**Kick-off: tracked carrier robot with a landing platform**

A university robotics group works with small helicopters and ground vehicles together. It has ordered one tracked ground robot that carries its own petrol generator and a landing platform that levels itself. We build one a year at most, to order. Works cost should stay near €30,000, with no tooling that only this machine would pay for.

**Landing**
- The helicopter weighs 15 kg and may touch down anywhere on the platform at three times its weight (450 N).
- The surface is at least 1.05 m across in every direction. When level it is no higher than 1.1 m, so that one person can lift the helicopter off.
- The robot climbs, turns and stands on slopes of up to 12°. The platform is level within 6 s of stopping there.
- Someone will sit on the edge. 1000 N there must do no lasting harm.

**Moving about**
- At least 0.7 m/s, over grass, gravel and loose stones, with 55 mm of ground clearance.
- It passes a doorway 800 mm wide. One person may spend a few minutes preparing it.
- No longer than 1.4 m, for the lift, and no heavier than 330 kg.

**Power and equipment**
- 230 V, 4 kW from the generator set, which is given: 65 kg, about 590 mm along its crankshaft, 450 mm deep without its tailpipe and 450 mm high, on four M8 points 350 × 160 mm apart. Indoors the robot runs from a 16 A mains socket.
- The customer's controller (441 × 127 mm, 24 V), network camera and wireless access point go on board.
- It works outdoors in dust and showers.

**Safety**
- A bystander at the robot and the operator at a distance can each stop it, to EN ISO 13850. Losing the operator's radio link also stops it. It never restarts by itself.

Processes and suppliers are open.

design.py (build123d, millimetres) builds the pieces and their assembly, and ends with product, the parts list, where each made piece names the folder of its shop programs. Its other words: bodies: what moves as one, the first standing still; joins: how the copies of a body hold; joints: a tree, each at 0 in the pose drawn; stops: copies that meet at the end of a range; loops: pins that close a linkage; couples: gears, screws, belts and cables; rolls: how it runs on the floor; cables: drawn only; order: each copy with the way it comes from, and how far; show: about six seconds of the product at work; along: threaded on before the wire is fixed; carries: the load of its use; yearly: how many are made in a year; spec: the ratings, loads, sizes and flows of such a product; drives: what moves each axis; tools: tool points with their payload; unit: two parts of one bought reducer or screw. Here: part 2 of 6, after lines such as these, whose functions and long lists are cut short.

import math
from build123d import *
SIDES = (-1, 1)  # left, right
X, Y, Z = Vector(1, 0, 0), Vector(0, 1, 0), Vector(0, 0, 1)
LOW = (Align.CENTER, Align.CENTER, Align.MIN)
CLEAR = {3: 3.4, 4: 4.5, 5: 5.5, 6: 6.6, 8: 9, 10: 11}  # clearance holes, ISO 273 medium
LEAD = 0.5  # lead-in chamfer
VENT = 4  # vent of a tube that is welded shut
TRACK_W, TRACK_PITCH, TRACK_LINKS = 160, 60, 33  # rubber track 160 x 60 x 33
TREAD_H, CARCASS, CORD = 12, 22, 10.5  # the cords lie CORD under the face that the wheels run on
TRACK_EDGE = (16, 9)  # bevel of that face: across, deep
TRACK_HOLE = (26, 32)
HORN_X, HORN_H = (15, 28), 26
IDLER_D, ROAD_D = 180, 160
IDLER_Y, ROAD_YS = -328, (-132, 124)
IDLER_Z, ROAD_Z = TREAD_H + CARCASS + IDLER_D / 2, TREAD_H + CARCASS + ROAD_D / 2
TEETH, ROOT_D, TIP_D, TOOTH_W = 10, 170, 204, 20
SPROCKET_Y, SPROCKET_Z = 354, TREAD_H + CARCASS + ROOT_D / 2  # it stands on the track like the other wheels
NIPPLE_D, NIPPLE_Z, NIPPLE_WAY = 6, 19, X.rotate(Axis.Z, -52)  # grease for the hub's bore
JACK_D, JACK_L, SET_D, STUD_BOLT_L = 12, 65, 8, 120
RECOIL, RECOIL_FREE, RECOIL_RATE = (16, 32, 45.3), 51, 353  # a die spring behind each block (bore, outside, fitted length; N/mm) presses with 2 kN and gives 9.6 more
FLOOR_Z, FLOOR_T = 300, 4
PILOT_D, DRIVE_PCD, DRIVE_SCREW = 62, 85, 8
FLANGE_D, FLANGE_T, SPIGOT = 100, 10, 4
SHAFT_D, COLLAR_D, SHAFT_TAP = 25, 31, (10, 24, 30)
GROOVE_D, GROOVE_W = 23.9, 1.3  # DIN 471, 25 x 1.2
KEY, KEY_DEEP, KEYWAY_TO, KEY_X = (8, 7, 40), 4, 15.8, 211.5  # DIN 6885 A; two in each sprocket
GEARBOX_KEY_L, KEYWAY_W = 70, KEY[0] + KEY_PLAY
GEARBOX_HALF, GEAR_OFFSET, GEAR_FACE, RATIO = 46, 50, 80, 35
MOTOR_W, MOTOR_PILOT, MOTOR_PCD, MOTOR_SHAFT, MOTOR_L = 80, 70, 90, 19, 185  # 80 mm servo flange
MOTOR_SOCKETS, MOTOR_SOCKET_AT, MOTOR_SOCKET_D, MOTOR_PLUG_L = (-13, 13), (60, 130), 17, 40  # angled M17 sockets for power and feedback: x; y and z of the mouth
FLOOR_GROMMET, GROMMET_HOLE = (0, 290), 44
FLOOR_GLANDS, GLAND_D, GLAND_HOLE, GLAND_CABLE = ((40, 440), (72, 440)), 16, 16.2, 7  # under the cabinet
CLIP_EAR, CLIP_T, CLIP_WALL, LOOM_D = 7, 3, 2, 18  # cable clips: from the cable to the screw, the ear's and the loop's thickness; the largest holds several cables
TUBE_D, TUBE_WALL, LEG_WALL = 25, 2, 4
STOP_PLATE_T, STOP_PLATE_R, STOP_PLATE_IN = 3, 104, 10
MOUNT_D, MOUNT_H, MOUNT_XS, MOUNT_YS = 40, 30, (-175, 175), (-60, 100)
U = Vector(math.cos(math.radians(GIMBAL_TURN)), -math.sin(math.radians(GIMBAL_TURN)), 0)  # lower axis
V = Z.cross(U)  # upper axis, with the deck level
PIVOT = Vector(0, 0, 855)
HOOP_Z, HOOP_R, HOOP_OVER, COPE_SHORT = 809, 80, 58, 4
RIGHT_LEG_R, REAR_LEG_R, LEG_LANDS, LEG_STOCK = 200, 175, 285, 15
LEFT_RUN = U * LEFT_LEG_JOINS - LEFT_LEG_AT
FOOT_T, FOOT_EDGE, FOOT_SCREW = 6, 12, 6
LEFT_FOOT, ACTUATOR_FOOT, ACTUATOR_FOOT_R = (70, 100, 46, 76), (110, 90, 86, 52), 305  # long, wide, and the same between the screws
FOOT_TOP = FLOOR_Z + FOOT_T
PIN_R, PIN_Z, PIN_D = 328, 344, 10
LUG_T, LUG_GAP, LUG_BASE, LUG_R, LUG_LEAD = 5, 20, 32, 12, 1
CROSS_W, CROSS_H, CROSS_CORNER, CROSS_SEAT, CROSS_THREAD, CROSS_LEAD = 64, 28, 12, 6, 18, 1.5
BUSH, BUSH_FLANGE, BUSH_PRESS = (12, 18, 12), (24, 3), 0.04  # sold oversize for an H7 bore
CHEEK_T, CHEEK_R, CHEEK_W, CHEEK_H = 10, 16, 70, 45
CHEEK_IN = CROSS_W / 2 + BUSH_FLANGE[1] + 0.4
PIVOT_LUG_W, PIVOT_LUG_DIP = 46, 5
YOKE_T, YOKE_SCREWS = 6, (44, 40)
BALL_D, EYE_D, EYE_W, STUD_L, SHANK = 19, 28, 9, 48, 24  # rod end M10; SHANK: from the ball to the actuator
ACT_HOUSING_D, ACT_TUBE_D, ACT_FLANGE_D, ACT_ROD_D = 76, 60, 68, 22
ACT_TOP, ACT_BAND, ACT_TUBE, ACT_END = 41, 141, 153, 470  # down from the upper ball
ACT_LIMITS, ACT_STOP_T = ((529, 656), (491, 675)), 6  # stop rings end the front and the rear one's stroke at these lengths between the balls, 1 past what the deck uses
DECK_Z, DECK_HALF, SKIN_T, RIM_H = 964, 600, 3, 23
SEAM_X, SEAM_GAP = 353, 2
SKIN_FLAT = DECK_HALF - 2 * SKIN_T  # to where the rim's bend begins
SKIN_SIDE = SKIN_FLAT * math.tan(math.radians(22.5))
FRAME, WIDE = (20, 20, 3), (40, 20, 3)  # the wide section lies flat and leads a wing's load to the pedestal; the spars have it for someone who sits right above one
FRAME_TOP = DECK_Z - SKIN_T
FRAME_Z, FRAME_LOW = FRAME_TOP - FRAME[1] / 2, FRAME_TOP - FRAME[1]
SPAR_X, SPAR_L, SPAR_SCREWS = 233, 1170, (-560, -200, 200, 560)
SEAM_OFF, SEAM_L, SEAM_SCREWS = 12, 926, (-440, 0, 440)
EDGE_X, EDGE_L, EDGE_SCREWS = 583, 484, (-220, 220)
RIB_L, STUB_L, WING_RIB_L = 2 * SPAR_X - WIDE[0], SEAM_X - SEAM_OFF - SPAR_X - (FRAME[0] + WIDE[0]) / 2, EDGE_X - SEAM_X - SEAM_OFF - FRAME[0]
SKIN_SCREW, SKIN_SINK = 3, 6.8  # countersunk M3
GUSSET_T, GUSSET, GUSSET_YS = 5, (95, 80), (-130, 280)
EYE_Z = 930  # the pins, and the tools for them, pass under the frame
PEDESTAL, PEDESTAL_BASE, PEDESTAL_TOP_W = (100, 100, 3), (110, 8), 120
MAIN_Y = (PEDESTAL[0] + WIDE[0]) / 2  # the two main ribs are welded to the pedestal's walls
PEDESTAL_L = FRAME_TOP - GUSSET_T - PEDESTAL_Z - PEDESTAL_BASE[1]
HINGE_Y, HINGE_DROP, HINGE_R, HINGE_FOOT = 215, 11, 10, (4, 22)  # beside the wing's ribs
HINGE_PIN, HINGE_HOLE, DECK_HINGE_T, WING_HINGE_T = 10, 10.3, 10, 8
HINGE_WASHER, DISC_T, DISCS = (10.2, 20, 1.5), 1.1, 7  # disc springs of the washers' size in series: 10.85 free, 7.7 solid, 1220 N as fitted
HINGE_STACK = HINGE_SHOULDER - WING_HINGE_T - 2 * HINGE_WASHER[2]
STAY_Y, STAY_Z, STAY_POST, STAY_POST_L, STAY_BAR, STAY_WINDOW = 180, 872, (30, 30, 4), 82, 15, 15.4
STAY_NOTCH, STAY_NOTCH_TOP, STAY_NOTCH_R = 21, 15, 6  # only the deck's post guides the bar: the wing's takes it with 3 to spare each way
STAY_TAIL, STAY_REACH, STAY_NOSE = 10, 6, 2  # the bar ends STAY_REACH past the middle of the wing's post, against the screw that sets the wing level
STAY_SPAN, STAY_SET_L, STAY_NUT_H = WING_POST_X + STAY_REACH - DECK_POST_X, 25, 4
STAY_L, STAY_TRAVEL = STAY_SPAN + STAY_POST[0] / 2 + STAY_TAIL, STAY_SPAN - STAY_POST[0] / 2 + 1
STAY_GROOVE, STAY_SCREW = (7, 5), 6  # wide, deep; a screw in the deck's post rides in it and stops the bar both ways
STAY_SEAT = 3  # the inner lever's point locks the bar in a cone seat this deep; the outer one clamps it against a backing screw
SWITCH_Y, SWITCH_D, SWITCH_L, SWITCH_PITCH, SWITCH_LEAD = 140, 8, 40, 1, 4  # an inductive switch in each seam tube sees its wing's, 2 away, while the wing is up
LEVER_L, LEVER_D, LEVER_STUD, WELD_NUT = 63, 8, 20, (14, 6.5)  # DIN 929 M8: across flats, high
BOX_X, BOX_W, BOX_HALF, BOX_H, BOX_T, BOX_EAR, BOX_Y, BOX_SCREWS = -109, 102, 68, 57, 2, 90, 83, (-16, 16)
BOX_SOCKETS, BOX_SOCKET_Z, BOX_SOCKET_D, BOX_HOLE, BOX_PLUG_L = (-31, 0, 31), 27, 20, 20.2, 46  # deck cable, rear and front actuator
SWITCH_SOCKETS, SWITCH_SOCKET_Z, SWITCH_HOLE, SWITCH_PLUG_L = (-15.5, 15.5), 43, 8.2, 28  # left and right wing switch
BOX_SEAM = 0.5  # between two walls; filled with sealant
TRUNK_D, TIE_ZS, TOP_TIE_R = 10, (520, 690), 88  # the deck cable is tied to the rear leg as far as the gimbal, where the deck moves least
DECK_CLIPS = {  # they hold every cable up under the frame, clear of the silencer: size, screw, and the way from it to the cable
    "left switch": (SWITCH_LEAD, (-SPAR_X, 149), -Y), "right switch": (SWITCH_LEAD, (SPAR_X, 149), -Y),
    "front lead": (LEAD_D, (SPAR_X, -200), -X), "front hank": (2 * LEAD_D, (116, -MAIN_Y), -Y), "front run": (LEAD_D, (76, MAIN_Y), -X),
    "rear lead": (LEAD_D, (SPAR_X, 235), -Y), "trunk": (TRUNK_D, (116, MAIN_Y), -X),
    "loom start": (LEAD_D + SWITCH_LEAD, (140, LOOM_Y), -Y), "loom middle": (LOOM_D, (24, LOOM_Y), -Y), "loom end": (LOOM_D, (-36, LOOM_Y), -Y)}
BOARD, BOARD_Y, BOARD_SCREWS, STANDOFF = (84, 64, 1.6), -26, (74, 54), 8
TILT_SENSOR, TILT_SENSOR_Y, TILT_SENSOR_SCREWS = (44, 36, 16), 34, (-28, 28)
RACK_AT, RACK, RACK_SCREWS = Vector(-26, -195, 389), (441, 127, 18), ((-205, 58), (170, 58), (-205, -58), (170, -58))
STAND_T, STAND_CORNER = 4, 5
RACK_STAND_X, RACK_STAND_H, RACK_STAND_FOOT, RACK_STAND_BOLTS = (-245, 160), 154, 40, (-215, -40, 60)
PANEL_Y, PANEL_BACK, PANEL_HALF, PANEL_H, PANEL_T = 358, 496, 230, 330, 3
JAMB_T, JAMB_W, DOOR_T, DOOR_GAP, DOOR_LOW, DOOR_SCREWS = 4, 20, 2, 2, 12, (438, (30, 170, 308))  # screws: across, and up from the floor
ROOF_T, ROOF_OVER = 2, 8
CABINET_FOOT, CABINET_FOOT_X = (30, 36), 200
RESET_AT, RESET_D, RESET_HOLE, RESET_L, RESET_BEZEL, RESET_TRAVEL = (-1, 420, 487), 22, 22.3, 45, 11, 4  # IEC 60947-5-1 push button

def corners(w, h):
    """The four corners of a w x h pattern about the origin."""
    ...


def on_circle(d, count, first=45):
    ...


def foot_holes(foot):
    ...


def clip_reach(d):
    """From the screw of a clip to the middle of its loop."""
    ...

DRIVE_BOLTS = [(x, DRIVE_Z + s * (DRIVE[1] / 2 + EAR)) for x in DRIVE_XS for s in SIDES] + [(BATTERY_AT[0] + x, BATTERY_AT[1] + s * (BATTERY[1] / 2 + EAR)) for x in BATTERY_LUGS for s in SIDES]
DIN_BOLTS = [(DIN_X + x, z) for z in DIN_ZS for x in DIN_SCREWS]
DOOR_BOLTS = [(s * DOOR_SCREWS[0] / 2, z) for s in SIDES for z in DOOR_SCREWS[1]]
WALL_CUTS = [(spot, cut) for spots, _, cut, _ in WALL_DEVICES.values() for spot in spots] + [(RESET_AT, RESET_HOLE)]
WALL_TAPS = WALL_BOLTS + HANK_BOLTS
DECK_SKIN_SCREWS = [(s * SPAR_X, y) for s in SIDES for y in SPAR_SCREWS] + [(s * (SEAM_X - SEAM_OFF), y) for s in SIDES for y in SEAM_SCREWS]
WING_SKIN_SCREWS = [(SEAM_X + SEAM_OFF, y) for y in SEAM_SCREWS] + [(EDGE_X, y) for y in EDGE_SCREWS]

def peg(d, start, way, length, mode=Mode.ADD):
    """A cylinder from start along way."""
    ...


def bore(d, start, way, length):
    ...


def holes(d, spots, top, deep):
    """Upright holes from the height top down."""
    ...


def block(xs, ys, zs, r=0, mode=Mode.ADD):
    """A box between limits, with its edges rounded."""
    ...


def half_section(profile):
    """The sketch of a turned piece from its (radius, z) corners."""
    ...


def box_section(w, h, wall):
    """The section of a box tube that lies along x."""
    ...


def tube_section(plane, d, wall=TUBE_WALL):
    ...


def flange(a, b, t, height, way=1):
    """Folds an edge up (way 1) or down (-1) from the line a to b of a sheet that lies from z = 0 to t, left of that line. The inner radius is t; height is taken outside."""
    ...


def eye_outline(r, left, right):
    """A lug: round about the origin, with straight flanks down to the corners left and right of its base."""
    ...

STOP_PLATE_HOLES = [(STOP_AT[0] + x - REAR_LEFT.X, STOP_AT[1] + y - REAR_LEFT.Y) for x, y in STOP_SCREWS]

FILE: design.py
def make_stop_plate():
    with BuildPart() as plate:
        with BuildSketch() as outline:
            Circle(STOP_PLATE_R)
            with Locations((STOP_PLATE_IN, -STOP_PLATE_IN)):
                Rectangle(2 * STOP_PLATE_R, 2 * STOP_PLATE_R, align=(Align.MAX, Align.MIN), mode=Mode.INTERSECT)
            fillet(outline.vertices(), 3)
        extrude(amount=STOP_PLATE_T)
        holes(CLEAR[4], STOP_PLATE_HOLES, STOP_PLATE_T, STOP_PLATE_T)
    return plate.part


# ---- Tripod. A leg lies in its own x-y plane: x along its top run, y up from the floor of the room

def splayed(r):
    """Corners of a leg that comes down at r from the pivot and splays out at 45 degrees; it starts with stock for the mitre."""
    extra = LEG_STOCK * math.sqrt(0.5)
    return [(LEG_LANDS + extra, FOOT_TOP - extra), (r, FOOT_TOP + LEG_LANDS - r), (r, HOOP_Z)]


def tooling_holes(r):
    """Two holes low in a splayed leg hold it for the mitre, and drain it"""
    return [(LEG_LANDS - TUBE_D, FOOT_TOP + TUBE_D), (r, FOOT_TOP + LEG_LANDS - r + 60)]


RIGHT_LEG = splayed(RIGHT_LEG_R) + [(-HOOP_OVER, HOOP_Z)]
REAR_LEG = splayed(REAR_LEG_R) + [(COPE_SHORT, HOOP_Z)]
LEFT_LEG = [(LEFT_RUN.length, FOOT_TOP), (LEFT_RUN.length, HOOP_Z), (COPE_SHORT, HOOP_Z)]
LEFT_LEG_X = -LEFT_RUN.normalized()
LEFT_COPE = Vector(U.dot(LEFT_LEG_X), 0, U.dot(LEFT_LEG_X.cross(Z)))  # the right leg's run, as the left leg sees it


def bent_tube(points):
    with BuildLine() as path:
        FilletPolyline(*points, radius=HOOP_R)
    sweep(tube_section(Plane(Vector(*points[0]), z_dir=Vector(*points[1]) - Vector(*points[0])), TUBE_D, LEG_WALL), path.wire())


def make_right_leg():
    with BuildPart() as leg:
        bent_tube(RIGHT_LEG)
        holes(CLEAR[5], tooling_holes(RIGHT_LEG_R), TUBE_D, 2 * TUBE_D)
        split(bisect_by=Plane((0, FOOT_TOP, 0), z_dir=Y))
    return leg.part


def make_rear_leg():
    with BuildPart() as leg:
        bent_tube(REAR_LEG)
        holes(CLEAR[5], tooling_holes(REAR_LEG_R), TUBE_D, 2 * TUBE_D)
        split(bisect_by=Plane((0, FOOT_TOP, 0), z_dir=Y))
        holes(TUBE_D, [(0, HOOP_Z)], TUBE_D, 2 * TUBE_D)
    return leg.part


def make_left_leg():
    with BuildPart() as leg:
        bent_tube(LEFT_LEG)
        bore(TUBE_D, Y * HOOP_Z - LEFT_COPE * 2 * TUBE_D, LEFT_COPE, 4 * TUBE_D)
    return leg.part


def make_left_foot():
    with BuildPart() as foot:
        with BuildSketch():
            RectangleRounded(*LEFT_FOOT[:2], FOOT_EDGE)
        extrude(amount=FOOT_T)
        holes(CLEAR[FOOT_SCREW], foot_holes(LEFT_FOOT) + [(0, 0)], FOOT_T, FOOT_T)  # the middle one vents the leg
    return foot.part


def make_actuator_foot():
    with BuildPart() as foot:
        with BuildSketch():
            RectangleRounded(*ACTUATOR_FOOT[:2], FOOT_EDGE)
        extrude(amount=FOOT_T)
        holes(CLEAR[FOOT_SCREW], foot_holes(ACTUATOR_FOOT) + [(LEG_LANDS - ACTUATOR_FOOT_R, 0)], FOOT_T, FOOT_T)  # the last one vents the leg
    return foot.part


def pin_lug(rise):
    """One side of a fork for a rod end, with a lead-in round its inner face (z = 0) and at the mouth of its hole."""
    with BuildPart() as lug:
        extrude(eye_outline(LUG_R, (-LUG_BASE / 2, -rise), (LUG_BASE / 2, -rise)), LUG_T)
        chamfer(lug.faces().sort_by(Axis.Z)[0].edges(), LUG_LEAD)
        with Locations((0, 0, LUG_T)):
            CounterSinkHole(PIN_D / 2, PIN_D / 2 + LEAD, LUG_T, counter_sink_angle=90)
    return lug.part


FOOT_LUG_RISE, DECK_LUG_RISE = PIN_Z - FOOT_TOP, FRAME_TOP - GUSSET_T - EYE_Z


def make_foot_lug():
    return pin_lug(FOOT_LUG_RISE)


def bush_seat():
    """The bush is pressed in from z = 0."""
    with Locations(Plane((0, 0, 0), z_dir=-Z)):
        CounterSinkHole(BUSH[1] / 2, BUSH[1] / 2 + LEAD, CHEEK_T, counter_sink_angle=90)


def make_pivot_lug():
    base = HOOP_Z + PIVOT_LUG_DIP - PIVOT.Z
    with BuildPart() as lug:
        extrude(eye_outline(CHEEK_R, (-PIVOT_LUG_W / 2, base), (PIVOT_LUG_W / 2, base)), CHEEK_T)
        holes(TUBE_D, [(0, HOOP_Z - PIVOT.Z)], CHEEK_T, CHEEK_T)  # saddle on the right leg
        bush_seat()
    return lug.part


# ---- Gimbal

def make_gimbal_cross():
    with BuildPart() as cross:
        Box(CROSS_W, CROSS_W, CROSS_H)
        chamfer(cross.edges().filter_by(Axis.Z), CROSS_CORNER)
        chamfer(cross.edges().filter_by(Plane.XY), CROSS_LEAD)  # leads it into both forks
        for way in (X, Y, -X, -Y):
            with Locations(Plane(way * CROSS_W / 2, z_dir=way)):
                CounterSinkHole(BUSH[0] / 2, BUSH[0] / 2 + LEAD, CROSS_SEAT, counter_sink_angle=90)  # the screw's shoulder sits in here
            bore(10, way * CROSS_W / 2, -way, CROSS_SEAT + CROSS_THREAD)
            bore(8.5, way * CROSS_W / 2, -way, CROSS_W / 2)
    return cross.part


def make_yoke_cheek():
    with BuildPart() as cheek:
        extrude(eye_outline(CHEEK_R, (-CHEEK_W / 2, -CHEEK_H), (CHEEK_W / 2, -CHEEK_H)), CHEEK_T)
        bush_seat()
    return cheek.part


def make_yoke_plate():
    with BuildPart() as plate:
        Box(CHEEK_W, 2 * (CHEEK_IN + CHEEK_T), YOKE_T, align=LOW)
        holes(CLEAR[6], corners(*YOKE_SCREWS), YOKE_T, YOKE_T)
    return plate.part


# ---- Deck

YOKE_HOLES = [tuple(U * a + V * b)[:2] for a, b in corners(*YOKE_SCREWS)]
SPAR_CLIPS = sorted({y for _, (x, y), _ in DECK_CLIPS.values() if abs(x) == SPAR_X})


def make_pedestal_base():
    with BuildPart() as base:
        with BuildSketch():
            RectangleRounded(PEDESTAL_BASE[0], PEDESTAL_BASE[0], 4)
        extrude(amount=PEDESTAL_BASE[1])
        holes(6, YOKE_HOLES, PEDESTAL_BASE[1], PEDESTAL_BASE[1])
    return base.part


def make_pedestal():
    with BuildPart() as pedestal:
        extrude(box_section(*PEDESTAL), PEDESTAL_L / 2, both=True)
    return pedestal.part


def make_pedestal_top():
    with BuildPart() as top:
        Box(PEDESTAL_TOP_W, PEDESTAL[0], GUSSET_T, align=LOW)
    return top.part


def make_gusset():
    with BuildPart() as gusset:
        Box(*GUSSET, GUSSET_T, align=LOW)
    return gusset.part


def make_deck_lug():
    return pin_lug(DECK_LUG_RISE)


def make_deck_spar():
    with BuildPart() as spar:
        extrude(box_section(*WIDE), SPAR_L / 2, both=True)
        holes(SKIN_SCREW, [(y, 0) for y in SPAR_SCREWS], FRAME[1] / 2, FRAME[2])
        holes(4, [(y, 0) for y in SPAR_CLIPS], FRAME[2] - FRAME[1] / 2, FRAME[2])
    return spar.part


def make_deck_rib():
    with BuildPart() as rib:
        extrude(box_section(*FRAME), RIB_L / 2, both=True)
        holes(VENT, [(0, 0)], FRAME[1] / 2, FRAME[2])
    return rib.part


def rib_taps(rib_y):
    """Threads under the wide rib at rib_y, by size: for the sensor box and for the cable clips."""
    screws = {3: [(BOX_X + x, y) for x, y in EAR_HOLES], 4: [screw for _, screw, _ in DECK_CLIPS.values()]}
    under = {d: [(x, y - rib_y) for x, y in spots if abs(x) < RIB_L / 2 and abs(y - rib_y) < WIDE[0] / 2] for d, spots in screws.items()}
    return {d: spots for d, spots in under.items() if spots}


def make_wide_rib(y):
    with BuildPart() as rib:
        extrude(box_section(*WIDE), RIB_L / 2, both=True)
        for d, spots in rib_taps(y).items():
            holes(d, spots, WIDE[2] - WIDE[1] / 2, WIDE[2])
    return rib.part


def make_front_main_rib():
    return make_wide_rib(-MAIN_Y)


def make_rear_main_rib():
    return make_wide_rib(MAIN_Y)


def make_stay_rib():
    """It ties the two stays together."""
    return make_wide_rib(STAY_Y)


def make_deck_stub():
    with BuildPart() as stub:
        extrude(box_section(*WIDE), STUB_L / 2, both=True)
        holes(VENT, [(0, 0)], WIDE[1] / 2, WIDE[2])
    return stub.part


def make_wing_seam_tube():
    with BuildPart() as tube:
        extrude(box_section(*FRAME), SEAM_L / 2, both=True)
        holes(SKIN_SCREW, [(y, 0) for y in SEAM_SCREWS], FRAME[1] / 2, FRAME[2])
    return tube.part


def make_seam_tube():
    """The deck's is the wing's, tapped across for the wing switch."""
    with BuildPart() as tube:
        add(make_wing_seam_tube())
        bore(SWITCH_D, (SWITCH_Y, -FRAME[0] / 2, 0), Y, FRAME[0])
    return tube.part


def make_wing_edge():
    with BuildPart() as tube:
        extrude(box_section(*FRAME), EDGE_L / 2, both=True)
        holes(SKIN_SCREW, [(y, 0) for y in EDGE_SCREWS], FRAME[1] / 2, FRAME[2])
    return tube.part


def make_wing_rib():
    with BuildPart() as rib:
        extrude(box_section(*WIDE), WING_RIB_L / 2, both=True)
        holes(VENT, [(0, 0)], WIDE[1] / 2, WIDE[2])
    return rib.part


def make_deck_hinge_lug():
    with BuildPart() as lug:
        extrude(eye_outline(HINGE_R, (HINGE_FOOT[0], -HINGE_DROP), (HINGE_FOOT[1], -HINGE_DROP)), DECK_HINGE_T)
        holes(SHOULDER_SCREWS[HINGE_PIN][0], [(0, 0)], DECK_HINGE_T, DECK_HINGE_T)
    return lug.part


def make_wing_hinge_lug():
    with BuildPart() as lug:
        extrude(eye_outline(HINGE_R, (HINGE_FOOT[0], -HINGE_DROP), (HINGE_FOOT[1], -HINGE_DROP)), WING_HINGE_T)
        holes(HINGE_HOLE, [(0, 0)], WING_HINGE_T, WING_HINGE_T)
    return lug.part


STAY_AT = FRAME_LOW - STAY_Z - STAY_POST_L / 2  # the window, down from the post's middle
STAY_RELIEF = 4


def stay_window():
    """A square window whose corners are drilled out, so that the bar passes."""
    with BuildSketch() as window:
        Rectangle(STAY_WINDOW, STAY_WINDOW)
        with Locations(*corners(STAY_WINDOW - STAY_RELIEF / 2, STAY_WINDOW - STAY_RELIEF / 2)):
            Circle(STAY_RELIEF / 2)
    return window.sketch


def make_stay_post():
    """x points down; the bar passes along z, the lever comes from +y and the bar's stop screw from -y."""
    with BuildPart() as post:
        extrude(box_section(*STAY_POST), STAY_POST_L / 2, both=True)
        extrude(Pos(STAY_AT, 0) * stay_window(), STAY_POST[1], both=True, mode=Mode.SUBTRACT)
        bore(LEVER_D, (STAY_AT, 0, 0), Y, STAY_POST[0])
        bore(STAY_SCREW, (STAY_AT, 0, 0), -Y, STAY_POST[0])
    return post.part


def make_wing_post():
    """x points down; the bar comes from +z and ends on the level screw, which comes from -z; lever and backing screw stand opposite each other."""
    with BuildPart() as post:
        extrude(box_section(*STAY_POST), STAY_POST_L / 2, both=True)
        with BuildSketch():
            with Locations((STAY_AT - STAY_NOTCH_TOP, 0)):
                RectangleRounded(STAY_POST_L, STAY_NOTCH, STAY_NOTCH_R, align=(Align.MIN, Align.CENTER))
        extrude(amount=STAY_POST[1], mode=Mode.SUBTRACT)
        for way in (Y, -Y, -Z):
            bore(LEVER_D, (STAY_AT, 0, 0), way, STAY_POST[0])
    return post.part


STAY_SEAT_AT, STAY_TIP = STAY_L / 2 - STAY_SPAN, STAY_BAR - 2 * STAY_NOSE
STAY_GROOVE_AT, STAY_GROOVE_L = STAY_SEAT_AT + STAY_TRAVEL / 2, STAY_TRAVEL + STAY_SCREW


def make_stay_bar():
    with BuildPart() as bar:
        for x, side in ((-STAY_L / 2, STAY_BAR), (STAY_L / 2 - STAY_NOSE, STAY_BAR), (STAY_L / 2, STAY_TIP)):
            with BuildSketch(Plane.YZ.offset(x)):
                Rectangle(side, side)
        loft(ruled=True)
        with Locations((STAY_SEAT_AT, 0, -STAY_BAR / 2)):
            Cone(STAY_SEAT, 0, STAY_SEAT, align=LOW, mode=Mode.SUBTRACT)
        with BuildSketch(Plane.XY.offset(STAY_BAR / 2)):
            with Locations((STAY_GROOVE_AT, 0)):
                SlotOverall(STAY_GROOVE_L, STAY_GROOVE[0])
        extrude(amount=-STAY_GROOVE[1], mode=Mode.SUBTRACT)
    return bar.part


def seam_corner(x):
    """Where the octagon's slanted edge crosses x."""
    return SKIN_FLAT + SKIN_SIDE - x


DECK_EDGE, WING_EDGE = SEAM_X - SEAM_GAP / 2, SEAM_X + SEAM_GAP / 2
DECK_OUTLINE = [(-DECK_EDGE, -seam_corner(DECK_EDGE)), (-SKIN_SIDE, -SKIN_FLAT), (SKIN_SIDE, -SKIN_FLAT), (DECK_EDGE, -seam_corner(DECK_EDGE)),
                (DECK_EDGE, seam_corner(DECK_EDGE)), (SKIN_SIDE, SKIN_FLAT), (-SKIN_SIDE, SKIN_FLAT), (-DECK_EDGE, seam_corner(DECK_EDGE))]
WING_OUTLINE = [(WING_EDGE, -seam_corner(WING_EDGE)), (SKIN_FLAT, -SKIN_SIDE), (SKIN_FLAT, SKIN_SIDE), (WING_EDGE, seam_corner(WING_EDGE))]
DECK_RIMS, WING_RIMS = (0, 1, 2, 4, 5, 6), (0, 1, 2)  # the edges that are folded down
RIM_RELIEF = 0.5


def rim_line(outline, k):
    """The edge k of a skin, less the relief at its ends."""
    a, b = Vector(*outline[k]), Vector(*outline[(k + 1) % len(outline)])
    step = (b - a).normalized() * RIM_RELIEF
    return tuple(a + step)[:2], tuple(b - step)[:2]


def skin(outline, rims, screws):
    with BuildSketch() as top:
        Polygon(*outline, align=None)
    extrude(top.sketch, SKIN_T)
    for k in rims:
        flange(*rim_line(outline, k), SKIN_T, RIM_H, -1)
    with Locations(*[(x, y, SKIN_T) for x, y in screws]):
        CounterSinkHole(CLEAR[SKIN_SCREW] / 2, SKIN_SINK / 2, SKIN_T, counter_sink_angle=90)


def make_deck_skin():
    with BuildPart() as deck:
        skin(DECK_OUTLINE, DECK_RIMS, DECK_SKIN_SCREWS)
    return deck.part


def make_wing_skin():
    with BuildPart() as wing:
        skin(WING_OUTLINE, WING_RIMS, WING_SKIN_SCREWS)
    return wing.part


BOX_FLAT = (BOX_W / 2 - 2 * BOX_T, BOX_HALF - 2 * BOX_T)
BOX_WALL, BOX_CORNER = BOX_W / 2 - BOX_T - BOX_SEAM, 3 * BOX_T
EAR_HOLES = [(x, s * BOX_Y) for x in BOX_SCREWS for s in SIDES]
BOARD_HOLES = [(x, BOARD_Y + y) for x, y in corners(*BOARD_SCREWS)]
TILT_SENSOR_HOLES = [(x, TILT_SENSOR_Y) for x in TILT_SENSOR_SCREWS]


def make_sensor_box():
    (x, y), wall, top = BOX_FLAT, BOX_HALF - BOX_T / 2, BOX_H - BOX_T / 2
    with BuildPart() as box:
        with BuildSketch(Plane.YZ):
            with BuildLine():
                FilletPolyline((-BOX_EAR, top), (-wall, top), (-wall, BOX_T / 2), (wall, BOX_T / 2), (wall, top), (BOX_EAR, top), radius=1.5 * BOX_T)
            trace(line_width=BOX_T)
        extrude(amount=x, both=True)
        for s in SIDES:
            flange((s * x, -s * (y - RIM_RELIEF)), (s * x, s * (y - RIM_RELIEF)), BOX_T, BOX_H)
            block((s * (x + BOX_T), s * BOX_W / 2), (-BOX_HALF, BOX_HALF), (BOX_CORNER, BOX_H))  # the walls close the corners
            block((-BOX_WALL, BOX_WALL), (s * (y + BOX_T), s * BOX_HALF), (BOX_CORNER, BOX_H - BOX_CORNER))
        holes(CLEAR[3], EAR_HOLES, BOX_H, BOX_T)
        holes(CLEAR[3], BOARD_HOLES + TILT_SENSOR_HOLES, BOX_T, BOX_T)
        for at in BOX_SOCKETS:
            bore(BOX_HOLE, (at, 0, BOX_SOCKET_Z), Y, BOX_HALF)
        for at in SWITCH_SOCKETS:
            bore(SWITCH_HOLE, (at, 0, SWITCH_SOCKET_Z), Y, BOX_HALF)
    return box.part


def make_sensor_lid():
    """Clamped between the box's ears and the ribs"""
    with BuildPart() as lid:
        with BuildSketch():
            RectangleRounded(BOX_W, 2 * BOX_EAR, BOX_T)
        extrude(amount=BOX_T)
        holes(CLEAR[3], EAR_HOLES, BOX_T, BOX_T)
    return lid.part


def make_actuator_board():
    """Two H-bridges, one for each actuator."""
    with BuildPart() as board:
        Box(*BOARD, align=LOW)
        holes(3.2, corners(*BOARD_SCREWS), BOARD[2], BOARD[2])
    return board.part


# ---- Controller stand and switch cabinet: each plate lies on its back, y up from the floor tray and x to the left

RACK_HOLES = [(RACK_AT.X + x, RACK_AT.Z - FLOOR_Z + z) for x, z in RACK_SCREWS]


def stand_outline(xs, height):
    (left, right), root, corner = xs, 2 * STAND_T, STAND_CORNER
    return [(left, root), (right, root), (right, height - corner), (right - corner, height), (left + corner, height), (left, height - corner)]


def stand(xs, height, foot, bolts):
    with BuildSketch() as back:
        Polygon(*stand_outline(xs, height), align=None)
    extrude(back.sketch, STAND_T)
    flange((xs[0], 2 * STAND_T), (xs[1], 2 * STAND_T), STAND_T, foot)
    for x in bolts:
        bore(CLEAR[4], (x, 0, foot - FOOT_EDGE), Y, STAND_T)


def make_controller_stand():
    """Its foot points to the rear, so x runs to the left."""
    with BuildPart() as rack:
        stand((-RACK_STAND_X[1], -RACK_STAND_X[0]), RACK_STAND_H, RACK_STAND_FOOT, [-x for x in RACK_STAND_BOLTS])
        holes(4, [(-x, y) for x, y in RACK_HOLES], STAND_T, STAND_T)
    return rack.part


PANEL_FLAT = PANEL_HALF - 2 * PANEL_T


def cut_out(size):
    with BuildSketch() as sketch:
        if isinstance(size, tuple):
            RectangleRounded(*size, 2)
        else:
            Circle(size / 2)
    return sketch.sketch


def in_wall(side, y, z):
    """A place on the outside of one of the drive panel's side walls."""
    return Plane((-side * PANEL_HALF, z - FLOOR_Z, y - PANEL_Y), x_dir=Z, z_dir=X * -side)

def make_drive_panel():
    """Its bright front turns the engine's heat away from what is inside."""
    with BuildPart() as panel:
        block((-PANEL_FLAT, PANEL_FLAT), (0, PANEL_H), (0, PANEL_T))
        flange((PANEL_FLAT, 0), (PANEL_FLAT, PANEL_H), PANEL_T, PANEL_BACK - PANEL_Y)
        flange((-PANEL_FLAT, PANEL_H), (-PANEL_FLAT, 0), PANEL_T, PANEL_BACK - PANEL_Y)
        holes(4, [(-x, z - FLOOR_Z) for x, z in DRIVE_BOLTS + DIN_BOLTS], PANEL_T, PANEL_T)
        for spot, size in WALL_CUTS + [(spot, 4) for spot in WALL_TAPS]:
            extrude(in_wall(*spot) * cut_out(size), -PANEL_T, mode=Mode.SUBTRACT)
    return panel.part


def make_cabinet_frame():
    with BuildPart() as frame:
        with BuildSketch():
            with Locations((0, PANEL_H / 2)):
                Rectangle(2 * PANEL_HALF, PANEL_H)
                RectangleRounded(2 * (PANEL_HALF - JAMB_W), PANEL_H - 2 * JAMB_W, 5, mode=Mode.SUBTRACT)
        extrude(amount=JAMB_T)
        holes(4, DOOR_BOLTS, JAMB_T, JAMB_T)
    return frame.part


def make_cabinet_door():
    top = PANEL_H - 2 * DOOR_GAP
    with BuildPart() as door:
        with BuildSketch():
            with Locations((0, (DOOR_LOW + top) / 2)):
                RectangleRounded(2 * (PANEL_HALF - DOOR_GAP), top - DOOR_LOW, 5)
        extrude(amount=DOOR_T)
        holes(CLEAR[4], DOOR_BOLTS, DOOR_T, DOOR_T)
    return door.part


def make_cabinet_roof():
    with BuildPart() as roof:
        with BuildSketch():
            RectangleRounded(2 * (PANEL_HALF + ROOF_OVER), PANEL_BACK + JAMB_T - PANEL_Y + 2 * ROOF_OVER, 5)
        extrude(amount=ROOF_T)
    return roof.part


def make_cabinet_foot():
    with BuildPart() as foot:
        Box(*CABINET_FOOT, FOOT_T, align=LOW)
        holes(CLEAR[FOOT_SCREW], [(0, 0)], FOOT_T, FOOT_T)
    return foot.part


# ---- Bought: standard parts

CAP_HEADS = {3: (5.5, 3, 2.5), 4: (7, 4, 3), 6: (10, 6, 5), 8: (13, 8, 6), 10: (16, 10, 8)}  # ISO 4762: across, high, key
BUTTON_HEADS = {3: (5.7, 1.65, 2), 4: (7.6, 2.2, 2.5), 6: (10.5, 3.3, 4), 8: (14, 4.4, 5), 10: (17.5, 5.5, 6)}  # ISO 7380
HEXAGONS = {6: (10, 4), 8: (13, 5.3), 10: (16, 6.4), 12: (18, 7.5)}  # ISO 4017: across flats, height of the head
SHOULDER_SCREWS = {10: (8, 13, 16, 7, 5), 12: (10, 16, 18, 8, 6)}  # ISO 7379: thread, its length, head, its height, key
PITCH = {3: 0.5, 4: 0.7, 5: 0.8, 6: 1, 8: 1.25, 10: 1.5, 12: 1.75, GLAND_D: 1.5, MOTOR_SOCKET_D: 1, BOX_SOCKET_D: 1, RESET_D: 1}


def hexagon(across, z0, z1, mode=Mode.ADD):
    with BuildSketch(Plane.XY.offset(z0)) as sketch:
        RegularPolygon(across / 2, 6, major_radius=False)
    extrude(sketch.sketch, z1 - z0, dir=Z, mode=mode)


def shank(d, length):
    return [(0, -length), (0.4 * d, -length), (d / 2, 0.1 * d - length), (d / 2, 0)]


def make_cap_screw(d, length):
    across, high, key = CAP_HEADS[d]
    with BuildPart() as screw:
        revolve(half_section(shank(d, length) + [(across / 2, 0), (across / 2, 0.9 * high), (0.45 * across, high), (0, high)]))
        hexagon(key, 0.45 * high, high, Mode.SUBTRACT)
    return screw.part


def make_button_screw(d, length):
    across, high, key = BUTTON_HEADS[d]
    with BuildPart() as screw:
        revolve(half_section(shank(d, length) + [(across / 2, 0), (across / 2, 0.15 * high), (0.44 * across, 0.45 * high), (0.35 * across, 0.75 * high), (0.22 * across, high), (0, high)]))
        hexagon(key, 0.4 * high, high, Mode.SUBTRACT)
    return screw.part


def make_skin_screw():
    with BuildPart() as screw:  # ISO 10642 M3 x 8
        revolve(half_section(shank(3, 8)[:-1] + [(1.5, -1.86), (3.36, 0), (0, 0)]))
        hexagon(2, -1.3, 0, Mode.SUBTRACT)
    return screw.part


def make_hexagon_bolt(d, length):
    with BuildPart() as bolt:
        revolve(half_section(shank(d, length) + [(0, 0)]))
        hexagon(HEXAGONS[d][0], 0, HEXAGONS[d][1])
    return bolt.part


def make_set_screw(d, length):
    with BuildPart() as screw:
        revolve(half_section(shank(d, length) + [(0, 0)]))
        hexagon(d / 2, -0.39 * d, 0, Mode.SUBTRACT)
    return screw.part


def make_shoulder_screw(d, length):
    thread, threaded, across, high, key = SHOULDER_SCREWS[d]
    r = (d - 0.04) / 2
    with BuildPart() as screw:
        revolve(half_section(shank(thread, threaded) + [(r - 0.3, 0), (r, 0.3), (r, length), (across / 2, length), (across / 2, length + high - 1), (across / 2 - 1, length + high), (0, length + high)]))
        hexagon(key, length + 0.4 * high, length + high, Mode.SUBTRACT)
    return screw.part


def make_nut(d, high, collar=0):
    with BuildPart() as nut:
        hexagon(HEXAGONS[d][0], 0, high)
        if collar:
            peg(HEXAGONS[d][0] - 1, (0, 0, high), Z, collar)
        bore(d, (0, 0, 0), Z, high + collar)
    return nut.part


def make_ring(bore_d, d, high):
    """A washer."""
    with BuildPart() as ring:
        peg(d, (0, 0, 0), Z, high)
        bore(bore_d, (0, 0, 0), Z, high)
    return ring.part


def make_stud():
    with BuildPart() as stud:
        peg(10, (0, 0, 0), -Z, STUD_BOLT_L)
    return stud.part


def make_inner_ring(bearing):
    bore_d, _, wide = bearing
    with BuildPart() as ring:
        revolve(half_section([(bore_d / 2 + 1, 0), (bore_d / 2 + 4.3, 0), (bore_d / 2 + 4.3, wide), (bore_d / 2 + 1, wide), (bore_d / 2, wide - 1), (bore_d / 2, 1)]))
    return ring.part


def make_outer_ring(bearing):
    """With the balls and seals."""
    (bore_d, d, wide), race = bearing, bearing[1] / 2 - 4.3
    with BuildPart() as ring:
        revolve(half_section([(bore_d / 2 + 4.4, 0.3), (race, 0.3), (race, 0), (d / 2 - 1, 0), (d / 2, 1), (d / 2, wide - 1), (d / 2 - 1, wide), (race, wide), (race, wide - 0.3), (bore_d / 2 + 4.4, wide - 0.3)]))
    return ring.part


def make_circlip():
    with BuildPart() as clip:  # DIN 471, 25 x 1.2
        with BuildSketch():
            with Locations((0, 0.6)):
                Circle(GROOVE_D / 2 + 2.4)
            with Locations((0, -GROOVE_D / 2 - 1)):
                Rectangle(12, 6)
            Circle(GROOVE_D / 2, mode=Mode.SUBTRACT)
            Rectangle(4.2, GROOVE_D, align=(Align.CENTER, Align.MAX), mode=Mode.SUBTRACT)
        extrude(amount=1.2)
    return clip.part


def make_key(length):
    with BuildPart() as key:
        with BuildSketch():
            SlotOverall(length, KEY[0])
        extrude(amount=KEY[1])
    return key.part


def make_grease_nipple():
    with BuildPart() as nipple:  # DIN 71412 A
        revolve(half_section(shank(NIPPLE_D, 5.5) + [(2.2, 0), (2.2, 6), (3.25, 7), (3.25, 8), (1.8, 10), (0, 10)]))
        hexagon(7, 0, 3)
    return nipple.part


def make_disc_springs():
    inner, outer, top = HINGE_WASHER[0] / 2, HINGE_WASHER[1] / 2, HINGE_STACK
    step, land = top / DISCS, 0.4
    rise = step - DISC_T

    def gaps(mouth, apex, discs):
        return [corner for k in discs for corner in ((mouth, k * step - rise), (apex, k * step), (mouth, k * step + rise))]

    with BuildPart() as stack:
        revolve(half_section([(outer, 0), *gaps(outer, inner + land, range(1, DISCS, 2)), (outer, top - rise), (inner, top), *gaps(inner, outer - land, range(2, DISCS, 2))[::-1], (inner, rise)]))
    return stack.part


def make_recoil_spring():
    return make_ring(*RECOIL)


def make_pivot_bush():
    (bore_d, seat, length), (across, thick) = BUSH, BUSH_FLANGE
    d = seat + BUSH_PRESS
    with BuildPart() as bush:
        revolve(half_section([(bore_d / 2 + LEAD, thick - length), (d / 2 - LEAD, thick - length), (d / 2, thick - length + LEAD), (d / 2, 0), (across / 2, 0), (across / 2, thick - LEAD),
                              (across / 2 - LEAD, thick), (bore_d / 2 + LEAD, thick), (bore_d / 2, thick - LEAD), (bore_d / 2, thick - length + LEAD)]))
    return bush.part


def make_standoff():
    with BuildPart() as standoff:
        hexagon(5.5, 0, STANDOFF)
        bore(3, (0, 0, 0), Z, STANDOFF)
    return standoff.part


def make_weld_nut():
    with BuildPart() as nut:
        hexagon(WELD_NUT[0], 0, WELD_NUT[1])
        bore(LEVER_D, (0, 0, 0), Z, WELD_NUT[1])
    return nut.part


def make_gland():
    """Drawn shut on its cable; the wall lies from z = 0 down."""
    with BuildPart() as gland:
        revolve(half_section([(0, -10), (GLAND_D / 2, -10), (GLAND_D / 2, 0), (9, 0), (9, 19), (6, 23), (0, 23)]))
        hexagon(19, 0, 5.5)
        hexagon(19, 8, 16)
        bore(GLAND_CABLE, (0, 0, -10), Z, 33)
    return gland.part


def make_thin_nut(d, across, high):
    with BuildPart() as nut:
        hexagon(across, 0, high)
        bore(d, (0, 0, 0), Z, high)
    return nut.part


SOCKET_FLANGE, SOCKET_NOSE = 3, 10


def make_box_socket():
    """The wall lies from z = 0 down."""
    r = BOX_SOCKET_D / 2
    with BuildPart() as socket:
        revolve(half_section([(0, -10), (r - 3, -10), (r - 3, -7), (r, -7), (r, 0), (r + 3, 0), (r + 3, SOCKET_FLANGE), (r, SOCKET_FLANGE),
                              (r, SOCKET_FLANGE + SOCKET_NOSE - LEAD), (r - LEAD, SOCKET_FLANGE + SOCKET_NOSE), (0, SOCKET_FLANGE + SOCKET_NOSE)]))
    return socket.part


def make_plug(d, length):
    """A keyed round plug whose ring screws on a socket's nose; the socket's mouth is at z = 0."""
    r = d / 2
    with BuildPart() as plug:
        revolve(half_section([(r + LEAD, 1 - SOCKET_NOSE), (r + 2.5, 1 - SOCKET_NOSE), (r + 2.5, 6), (r + 1, 6), (r + 1, length - 12), (r - 2, length), (0, length), (0, 0), (r, 0), (r, 1 + LEAD - SOCKET_NOSE)]))
    return plug.part


SWITCH_FLANGE, SWITCH_NOSE = 2, 7


def make_switch_socket():
    """IEC 61076-2-104, M8; the wall lies from z = 0 down."""
    r, mouth = SWITCH_D / 2, SWITCH_FLANGE + SWITCH_NOSE
    with BuildPart() as socket:
        revolve(half_section([(0, -7), (r, -7), (r, 0), (r + 1.5, 0), (r + 1.5, SWITCH_FLANGE), (r, SWITCH_FLANGE), (r, mouth - LEAD), (r - LEAD, mouth), (0, mouth)]))
    return socket.part


def make_switch_plug():
    """The socket's mouth is at z = 0."""
    r, ring = SWITCH_D / 2, SWITCH_NOSE - 1
    with BuildPart() as plug:
        revolve(half_section([(r, -ring), (r + 1, -ring), (r + 1, 4), (r + 0.5, 4), (r + 0.5, SWITCH_PLUG_L - 8), (r - 1, SWITCH_PLUG_L), (0, SWITCH_PLUG_L), (0, 0), (r, 0)]))
    return plug.part


def make_wing_switch():
    """Its sensing face is at z = 0."""
    r = SWITCH_D / 2
    with BuildPart() as switch:
        revolve(half_section([(0, -SWITCH_L), (r - 1, -SWITCH_L), (r - 1, 6 - SWITCH_L), (r, 6 - SWITCH_L), (r, -LEAD), (r - LEAD, 0), (0, 0)]))
    return switch.part


def clip_loop(d):
    """The middle of a clip's loop."""
    return Vector(clip_reach(d), 0, d / 2 + CLIP_WALL + 0.1)


def make_cable_clip(d):
    """Its screw is at the origin, and the cable runs along y."""
    with BuildPart() as clip:
        block((-5, clip_reach(d)), (-5, 5), (0, CLIP_T))
        peg(d + 2 * CLIP_WALL, clip_loop(d) - Y * 5, Y, 10)
        bore(d, clip_loop(d) - Y * 5, Y, 10)
        holes(CLEAR[4], [(0, 0)], CLIP_T, CLIP_T)
    return clip.part


TRUNK_OFF = (TUBE_D + TRUNK_D) / 2


def make_cable_tie():
    """Round the leg, which stands on the origin, and the cable on its x side."""
    way = Vector(1, 0).rotate(Axis.Z, math.degrees(math.acos((TUBE_D - TRUNK_D) / 2 / TRUNK_OFF)))
    with BuildPart() as tie:
        for strap, mode in ((1.3, Mode.ADD), (0, Mode.SUBTRACT)):
            a, b = way * (TUBE_D / 2 + strap), X * TRUNK_OFF + way * (TRUNK_D / 2 + strap)
            with BuildSketch() as loop:
                Circle(TUBE_D / 2 + strap)
                with Locations((TRUNK_OFF, 0)):
                    Circle(TRUNK_D / 2 + strap)
                Polygon((a.X, -a.Y), (b.X, -b.Y), (b.X, b.Y), (a.X, a.Y), align=None)
            extrude(loop.sketch, 2.4, both=True, mode=mode)
        block((-TUBE_D / 2 - 5.6, -TUBE_D / 2 - 0.3), (-4, 4), (-4, 4))
    return tie.part


RING_T, RING_WIRE = 0.8, Vector(21.5, 0, 2.5)


def make_ring_terminal():
    with BuildPart() as terminal:
        peg(12, (0, 0, 0), Z, RING_T)
        block((0, 12), (-2, 2), (0, RING_T))
        peg(2 * RING_WIRE.Z - 0.1, RING_WIRE, -X, 10.5)
        holes(6.4, [(0, 0)], RING_T, RING_T)
    return terminal.part


def make_grommet():
    """The panel lies from z = 0 down."""
    hole, bore_d, panel, lip = GROMMET_HOLE, 38, FLOOR_T, GROMMET_HOLE / 2 + 2
    with BuildPart() as grommet:
        revolve(half_section([(bore_d / 2, 2), (lip, 2), (lip, 0), (hole / 2, 0), (hole / 2, -panel), (lip, -panel), (lip, -panel - 2), (bore_d / 2, -panel - 2)]))
    return grommet.part


def make_tube_plug():
    """Its head bears on the tube's end at z = 0."""
    r = TUBE_D / 2 - LEG_WALL + 0.04  # its ribs give in the bore
    with BuildPart() as plug:
        revolve(half_section([(r - 2, -11), (r - 0.8, -11), (r, -9), (r, 0), (TUBE_D / 2, 0), (TUBE_D / 2, 1.5), (TUBE_D / 2 - 2, 3), (0, 3), (0, 0), (r - 2, 0)]))
    return plug.part


def make_mount_foot():
    with BuildPart() as plate:
        peg(MOUNT_D, (0, 0, 0), Z, 2)
        peg(8, (0, 0, 0), -Z, 23)
    return plate.part


def make_mount_rubber():
    with BuildPart() as rubber:
        peg(MOUNT_D, (0, 0, 2), Z, MOUNT_H - 4)
    return rubber.part


def make_mount_top():
    with BuildPart() as plate:
        peg(MOUNT_D, (0, 0, MOUNT_H - 2), Z, 2)
        peg(8, (0, 0, MOUNT_H), Z, 23)
    return plate.part


def make_clamping_lever(cone):
    """Its stud ends in a cone point or a flat one."""
    point = [(0, 1 - LEVER_STUD), (1, 1 - LEVER_STUD), (LEVER_D / 2, LEVER_D / 2 - LEVER_STUD), (LEVER_D / 2, 0)] if cone else shank(LEVER_D, LEVER_STUD)
    with BuildPart() as lever:
        for x, z, w, h in ((0, 18, 11, 9), (19, 22, 10, 8), (41, 30, 10, 8), (LEVER_L - 6, 34, 10, 8)):
            with BuildSketch(Plane((x, 0, z), x_dir=Y, z_dir=X)):
                Ellipse(w / 2, h / 2)
        loft(ruled=True)
        with Locations((LEVER_L - 7, 0, 33)):
            Sphere(7)
        revolve(half_section(point + [(6.5, 0), (6.5, 6), (9.2, 6), (8.2, 25), (7, 26), (0, 26)]))
    return lever.part


def make_rod_end():
    """The bore runs along y, the stud down z."""
    with BuildPart() as eye:
        peg(EYE_D, (0, -EYE_W / 2, 0), Y, EYE_W)
        block((-5, 5), (-EYE_W / 2, EYE_W / 2), (-EYE_D / 2 - 2, 0))
        peg(10, (0, 0, -EYE_D / 2 - 1), -Z, STUD_L - EYE_D / 2 - 1)
        Sphere(BALL_D / 2 + 0.05, rotation=(90, 0, 0), mode=Mode.SUBTRACT)
    return eye.part


def make_rod_end_ball():
    """With necks, for a wide tilt; along z."""
    with BuildPart() as ball:
        Sphere(BALL_D / 2)
        peg(PIN_D + 1.6, (0, 0, 0.25 - LUG_GAP / 2), Z, LUG_GAP - 0.5)
        bore(PIN_D, (0, 0, -LUG_GAP / 2), Z, LUG_GAP)
        chamfer(ball.edges().filter_by(GeomType.CIRCLE).filter_by(lambda edge: abs(edge.radius - PIN_D / 2) < 0.01), 0.3)
    return ball.part


# ---- Bought: rubber track, with steel cores and two bands of cord moulded in

TRACK_WHEELS = [(Y * SPROCKET_Y + Z * SPROCKET_Z, ROOT_D / 2), (Y * IDLER_Y + Z * IDLER_Z, IDLER_D / 2)]


def radial(angle):
    return Y * math.cos(angle) + Z * math.sin(angle)


def track_line(out):
    """The closed line that lies out beyond the running face, from the sprocket's rearmost point over the top."""
    leaves = [(math.atan2((b - a).Z, (b - a).Y) - math.acos((ra - rb) / (b - a).length)) % math.tau for (a, ra), (b, rb) in zip(TRACK_WHEELS, TRACK_WHEELS[1:] + TRACK_WHEELS[:1])]
    edges, angles = [], [0, *leaves, math.tau]
    for (centre, r), first, last in zip(TRACK_WHEELS + TRACK_WHEELS[:1], angles, angles[1:]):
        arc = [centre + radial(a) * (r + out) for a in (first, (first + last) / 2, last)]
        edges += [Edge.make_line(edges[-1] @ 1, arc[0])] if edges else []
        edges.append(Edge.make_three_point_arc(*arc))
    return edges


def track_stations(shift):
    """A place on the cords' line for each link: x across, y along, z outward."""
    line, places = track_line(CORD), []
    total = sum(edge.length for edge in line)
    for link in range(TRACK_LINKS):
        run = total * (link + shift) / TRACK_LINKS
        for edge in line:
            if run <= edge.length:
                places.append(Plane(edge @ (run / edge.length), x_dir=X, z_dir=(edge % (run / edge.length)).cross(X)).location)
                break
            run -= edge.length
    return places


def make_track():
    half, (bevel, thin) = TRACK_W / 2, TRACK_EDGE
    with BuildPart() as core:  # what stands out at one core: two zigzag bars outside, two guide horns inside
        for s in SIDES:
            crest = [(s * x, y) for x, y in ((11, -4), (27, -4), (38, 7), (52, 7), (63, -4), (half - 0.2, -4))]
            with BuildSketch(Plane.XY.offset(CARCASS - CORD - 4)):
                Polygon(*([(x, y - 17) for x, y in crest] + [(x, y + 17) for x, y in reversed(crest)])[::s], align=None)
            extrude(amount=TREAD_H + 4, taper=14)
            with BuildSketch(Plane.YZ.offset(s * sum(HORN_X) / 2)):
                Polygon((-8, -CORD - HORN_H), (8, -CORD - HORN_H), (17, 3 - CORD), (-17, 3 - CORD), align=None)
            extrude(amount=(HORN_X[1] - HORN_X[0]) / 2, both=True)
        block((-14, 14), (-10, 10), (0, CARCASS - CORD + 4))
    with BuildPart() as track:
        with BuildSketch(Plane(TRACK_WHEELS[0][0] + Y * ROOT_D / 2)):
            Polygon((bevel - half, 0), (half - bevel, 0), (half, thin), (half, CARCASS), (-half, CARCASS), (-half, thin), align=None)
        sweep(path=Wire(track_line(0)))
        with Locations(*track_stations(0.5)):
            add(core.part)
        with Locations(*track_stations(0)):
            Box(*TRACK_HOLE, 2 * CARCASS, mode=Mode.SUBTRACT)
    return track.part


# ---- Bought: right-angle gearbox (about its output axis, x) and servomotor (from its flange along z)

GEARBOX_HOLES = [(s, y, z) for s in SIDES for y, z in on_circle(DRIVE_PCD, 4)]
MOTOR_HOLES = on_circle(MOTOR_PCD, 4)


def make_gearbox_case():
    with BuildPart() as case:
        block((-40, 40), (-52, 52), (-48, 82), 8)
        peg(FLANGE_D, (-GEARBOX_HALF, 0, 0), X, 2 * GEARBOX_HALF)
        peg(PILOT_D - 0.05, (-GEARBOX_HALF - 3, 0, 0), X, 2 * GEARBOX_HALF + 6)
        peg(62, (0, -GEAR_FACE, GEAR_OFFSET), Y, 40)
        block((-MOTOR_W / 2, MOTOR_W / 2), (-GEAR_FACE, 12 - GEAR_FACE), (GEAR_OFFSET - MOTOR_W / 2, GEAR_OFFSET + MOTOR_W / 2))
        bore(40.1, (-50, 0, 0), X, 100)
        bore(84, (-16, 0, 0), X, 32)
        bore(20.2, (0, -GEAR_FACE, GEAR_OFFSET), Y, GEAR_FACE + 44)
        for y, deep in ((-GEAR_FACE, 44.1), (35.9, 8.1)):  # the pinion's bearings
            bore(30.1, (0, y, GEAR_OFFSET), Y, deep)
        bore(MOTOR_PILOT, (0, -GEAR_FACE, GEAR_OFFSET), Y, 3.5)
        for s, y, z in GEARBOX_HOLES:
            bore(DRIVE_SCREW, (s * GEARBOX_HALF, y, z), X * -s, 16)
        for x, z in MOTOR_HOLES:
            bore(6, (x, -GEAR_FACE, GEAR_OFFSET + z), Y, 12)
    return case.part


def make_gearbox_output():
    """Hollow shaft and crown wheel."""
    with BuildPart() as wheel:
        peg(40, (-GEARBOX_HALF, 0, 0), X, 2 * GEARBOX_HALF)
        peg(79, (-15.8, 0, 0), X, 31.6)
        bore(SHAFT_D, (-GEARBOX_HALF, 0, 0), X, 2 * GEARBOX_HALF)
        block((-GEARBOX_HALF, GEARBOX_HALF), (0, KEYWAY_TO), (-KEYWAY_W / 2, KEYWAY_W / 2), mode=Mode.SUBTRACT)
    return wheel.part


def make_gearbox_input():
    """Keyed socket and pinion, in the motor's coordinates."""
    with BuildPart() as pinion:
        revolve(half_section([(MOTOR_SHAFT / 2, -5), (15, -5), (15, -44), (10, -44), (10, -116), (15, -116), (15, -123.8), (0, -123.8), (0, -36), (MOTOR_SHAFT / 2, -36)]))
        block((0, 12.3), (-3, 3), (-36, -5), mode=Mode.SUBTRACT)
    return pinion.part


def make_motor_case():
    with BuildPart() as case:
        with BuildSketch():
            RectangleRounded(MOTOR_W, MOTOR_W, 5)
        extrude(amount=10)
        with BuildSketch() as body:
            Rectangle(MOTOR_W, MOTOR_W)
            chamfer(body.vertices(), 26)
        extrude(amount=MOTOR_L)
        peg(MOTOR_PILOT - 0.05, (0, 0, 0), -Z, 3)
        high, mouth = MOTOR_SOCKET_AT
        block((-25, 25), (MOTOR_W / 2 - 16, MOTOR_W / 2 + 6), (mouth + SOCKET_NOSE, mouth + 40))
        for x in MOTOR_SOCKETS:  # angled, so that the plugs lie along the motor
            block((x - 10, x + 10), (MOTOR_W / 2, high + 10), (mouth + SOCKET_NOSE, mouth + 34), 3)
            peg(MOTOR_SOCKET_D, (x, high, mouth), Z, 2 * SOCKET_NOSE)
        holes(CLEAR[6], MOTOR_HOLES, 10, 10)
        revolve(half_section([(0, -3), (10.05, -3), (10.05, 14), (35, 14), (35, 108), (10.05, 108), (10.05, 120), (35, 120), (35, MOTOR_L - 3), (0, MOTOR_L - 3)]), mode=Mode.SUBTRACT)
    return case.part


def make_motor_stator():
    with BuildPart() as stator:
        revolve(half_section([(24, 16), (32, 16), (32, 28), (35, 28), (35, 94), (32, 94), (32, 106), (24, 106), (24, 94), (21, 94), (21, 28), (24, 28)]))
    return stator.part


def make_motor_rotor():
    with BuildPart() as rotor:
        revolve(half_section([(0, -35), (MOTOR_SHAFT / 2, -35), (MOTOR_SHAFT / 2, -3), (10, -3), (10, 14.2), (12, 14.2), (12, 28), (20, 28), (20, 94), (12, 94), (12, 107.8), (10, 107.8), (10, 152), (4, 152), (4, 174), (0, 174)]))
        block((0, 12), (-3, 3), (-32, -7))
    return rotor.part


def make_motor_brake():
    with BuildPart() as brake:
        revolve(half_section([(10.2, 120), (35, 120), (35, 140), (30, 140), (30, 145), (35, 145), (35, 150), (10.2, 150)]))
    return brake.part


def make_motor_encoder():
    with BuildPart() as encoder:
        revolve(half_section([(12, 150), (28, 150), (28, 156), (24, 156), (24, 178), (0, 178), (0, 175), (4.1, 175), (4.1, 154), (12, 154)]))
    return encoder.part


# ---- Bought: in-line actuator, down z from its upper ball

def make_actuator_housing():
    r = ACT_HOUSING_D / 2
    with BuildPart() as housing:
        revolve(half_section([(5, -SHANK), (14, -SHANK), (17, -SHANK - 3), (17, -ACT_TOP), (r - 4, -ACT_TOP), (r, -ACT_TOP - 4), (r, -ACT_BAND), (r - 3, -ACT_BAND),
                              (r - 3, -STUD_L - 6), (0, -STUD_L - 6), (0, -STUD_L - 2), (5, -STUD_L - 2)]))
        for x, y in on_circle(56, 4):  # heads of the screws that hold the motor
            with Locations((x, y, -ACT_TOP)):
                Cylinder(4, 5, align=LOW)
        with BuildSketch(Plane.XY.offset(5 - ACT_TOP)):
            with Locations(*on_circle(56, 4)):
                RegularPolygon(2, 6, major_radius=False)
        extrude(amount=-3, mode=Mode.SUBTRACT)
    return housing.part


def make_actuator_band():
    """Carries the screw's thrust bearing."""
    with BuildPart() as band:
        revolve(half_section([(6.05, -ACT_BAND), (ACT_HOUSING_D / 2, -ACT_BAND), (ACT_HOUSING_D / 2, 1 - ACT_TUBE), (ACT_HOUSING_D / 2 - 1, -ACT_TUBE), (6.05, -ACT_TUBE)]))
        peg(10, (ACT_HOUSING_D / 2 - 2, 0, -(ACT_BAND + ACT_TUBE) / 2), X, 8)  # cable gland
    return band.part


def make_actuator_motor():
    """Motor, planetary gears, position sensor and the cage round the dog clutch."""
    with BuildPart() as motor:
        revolve(half_section([(0, -57), (28, -57), (28, -98), (35, -98), (35, -104), (30, -104), (30, -124), (24, -124), (24, -ACT_BAND), (13, -ACT_BAND), (13, -127), (0, -127)]))
    return motor.part


def make_actuator_tube():
    r = ACT_TUBE_D / 2
    with BuildPart() as tube:
        revolve(half_section([(r - 2, -ACT_TUBE), (r, -ACT_TUBE), (r, 4 - ACT_END), (ACT_FLANGE_D / 2, 4 - ACT_END), (ACT_FLANGE_D / 2, -ACT_END), (ACT_ROD_D / 2 + 0.05, -ACT_END),
                              (ACT_ROD_D / 2 + 0.05, 24 - ACT_END), (r - 2, 24 - ACT_END)]))
    return tube.part


def make_actuator_stop():
    """A ring in the tube that the nut can't pass; it carries the end switch."""
    return make_ring(ACT_ROD_D + 2, ACT_TUBE_D - 4, ACT_STOP_T)
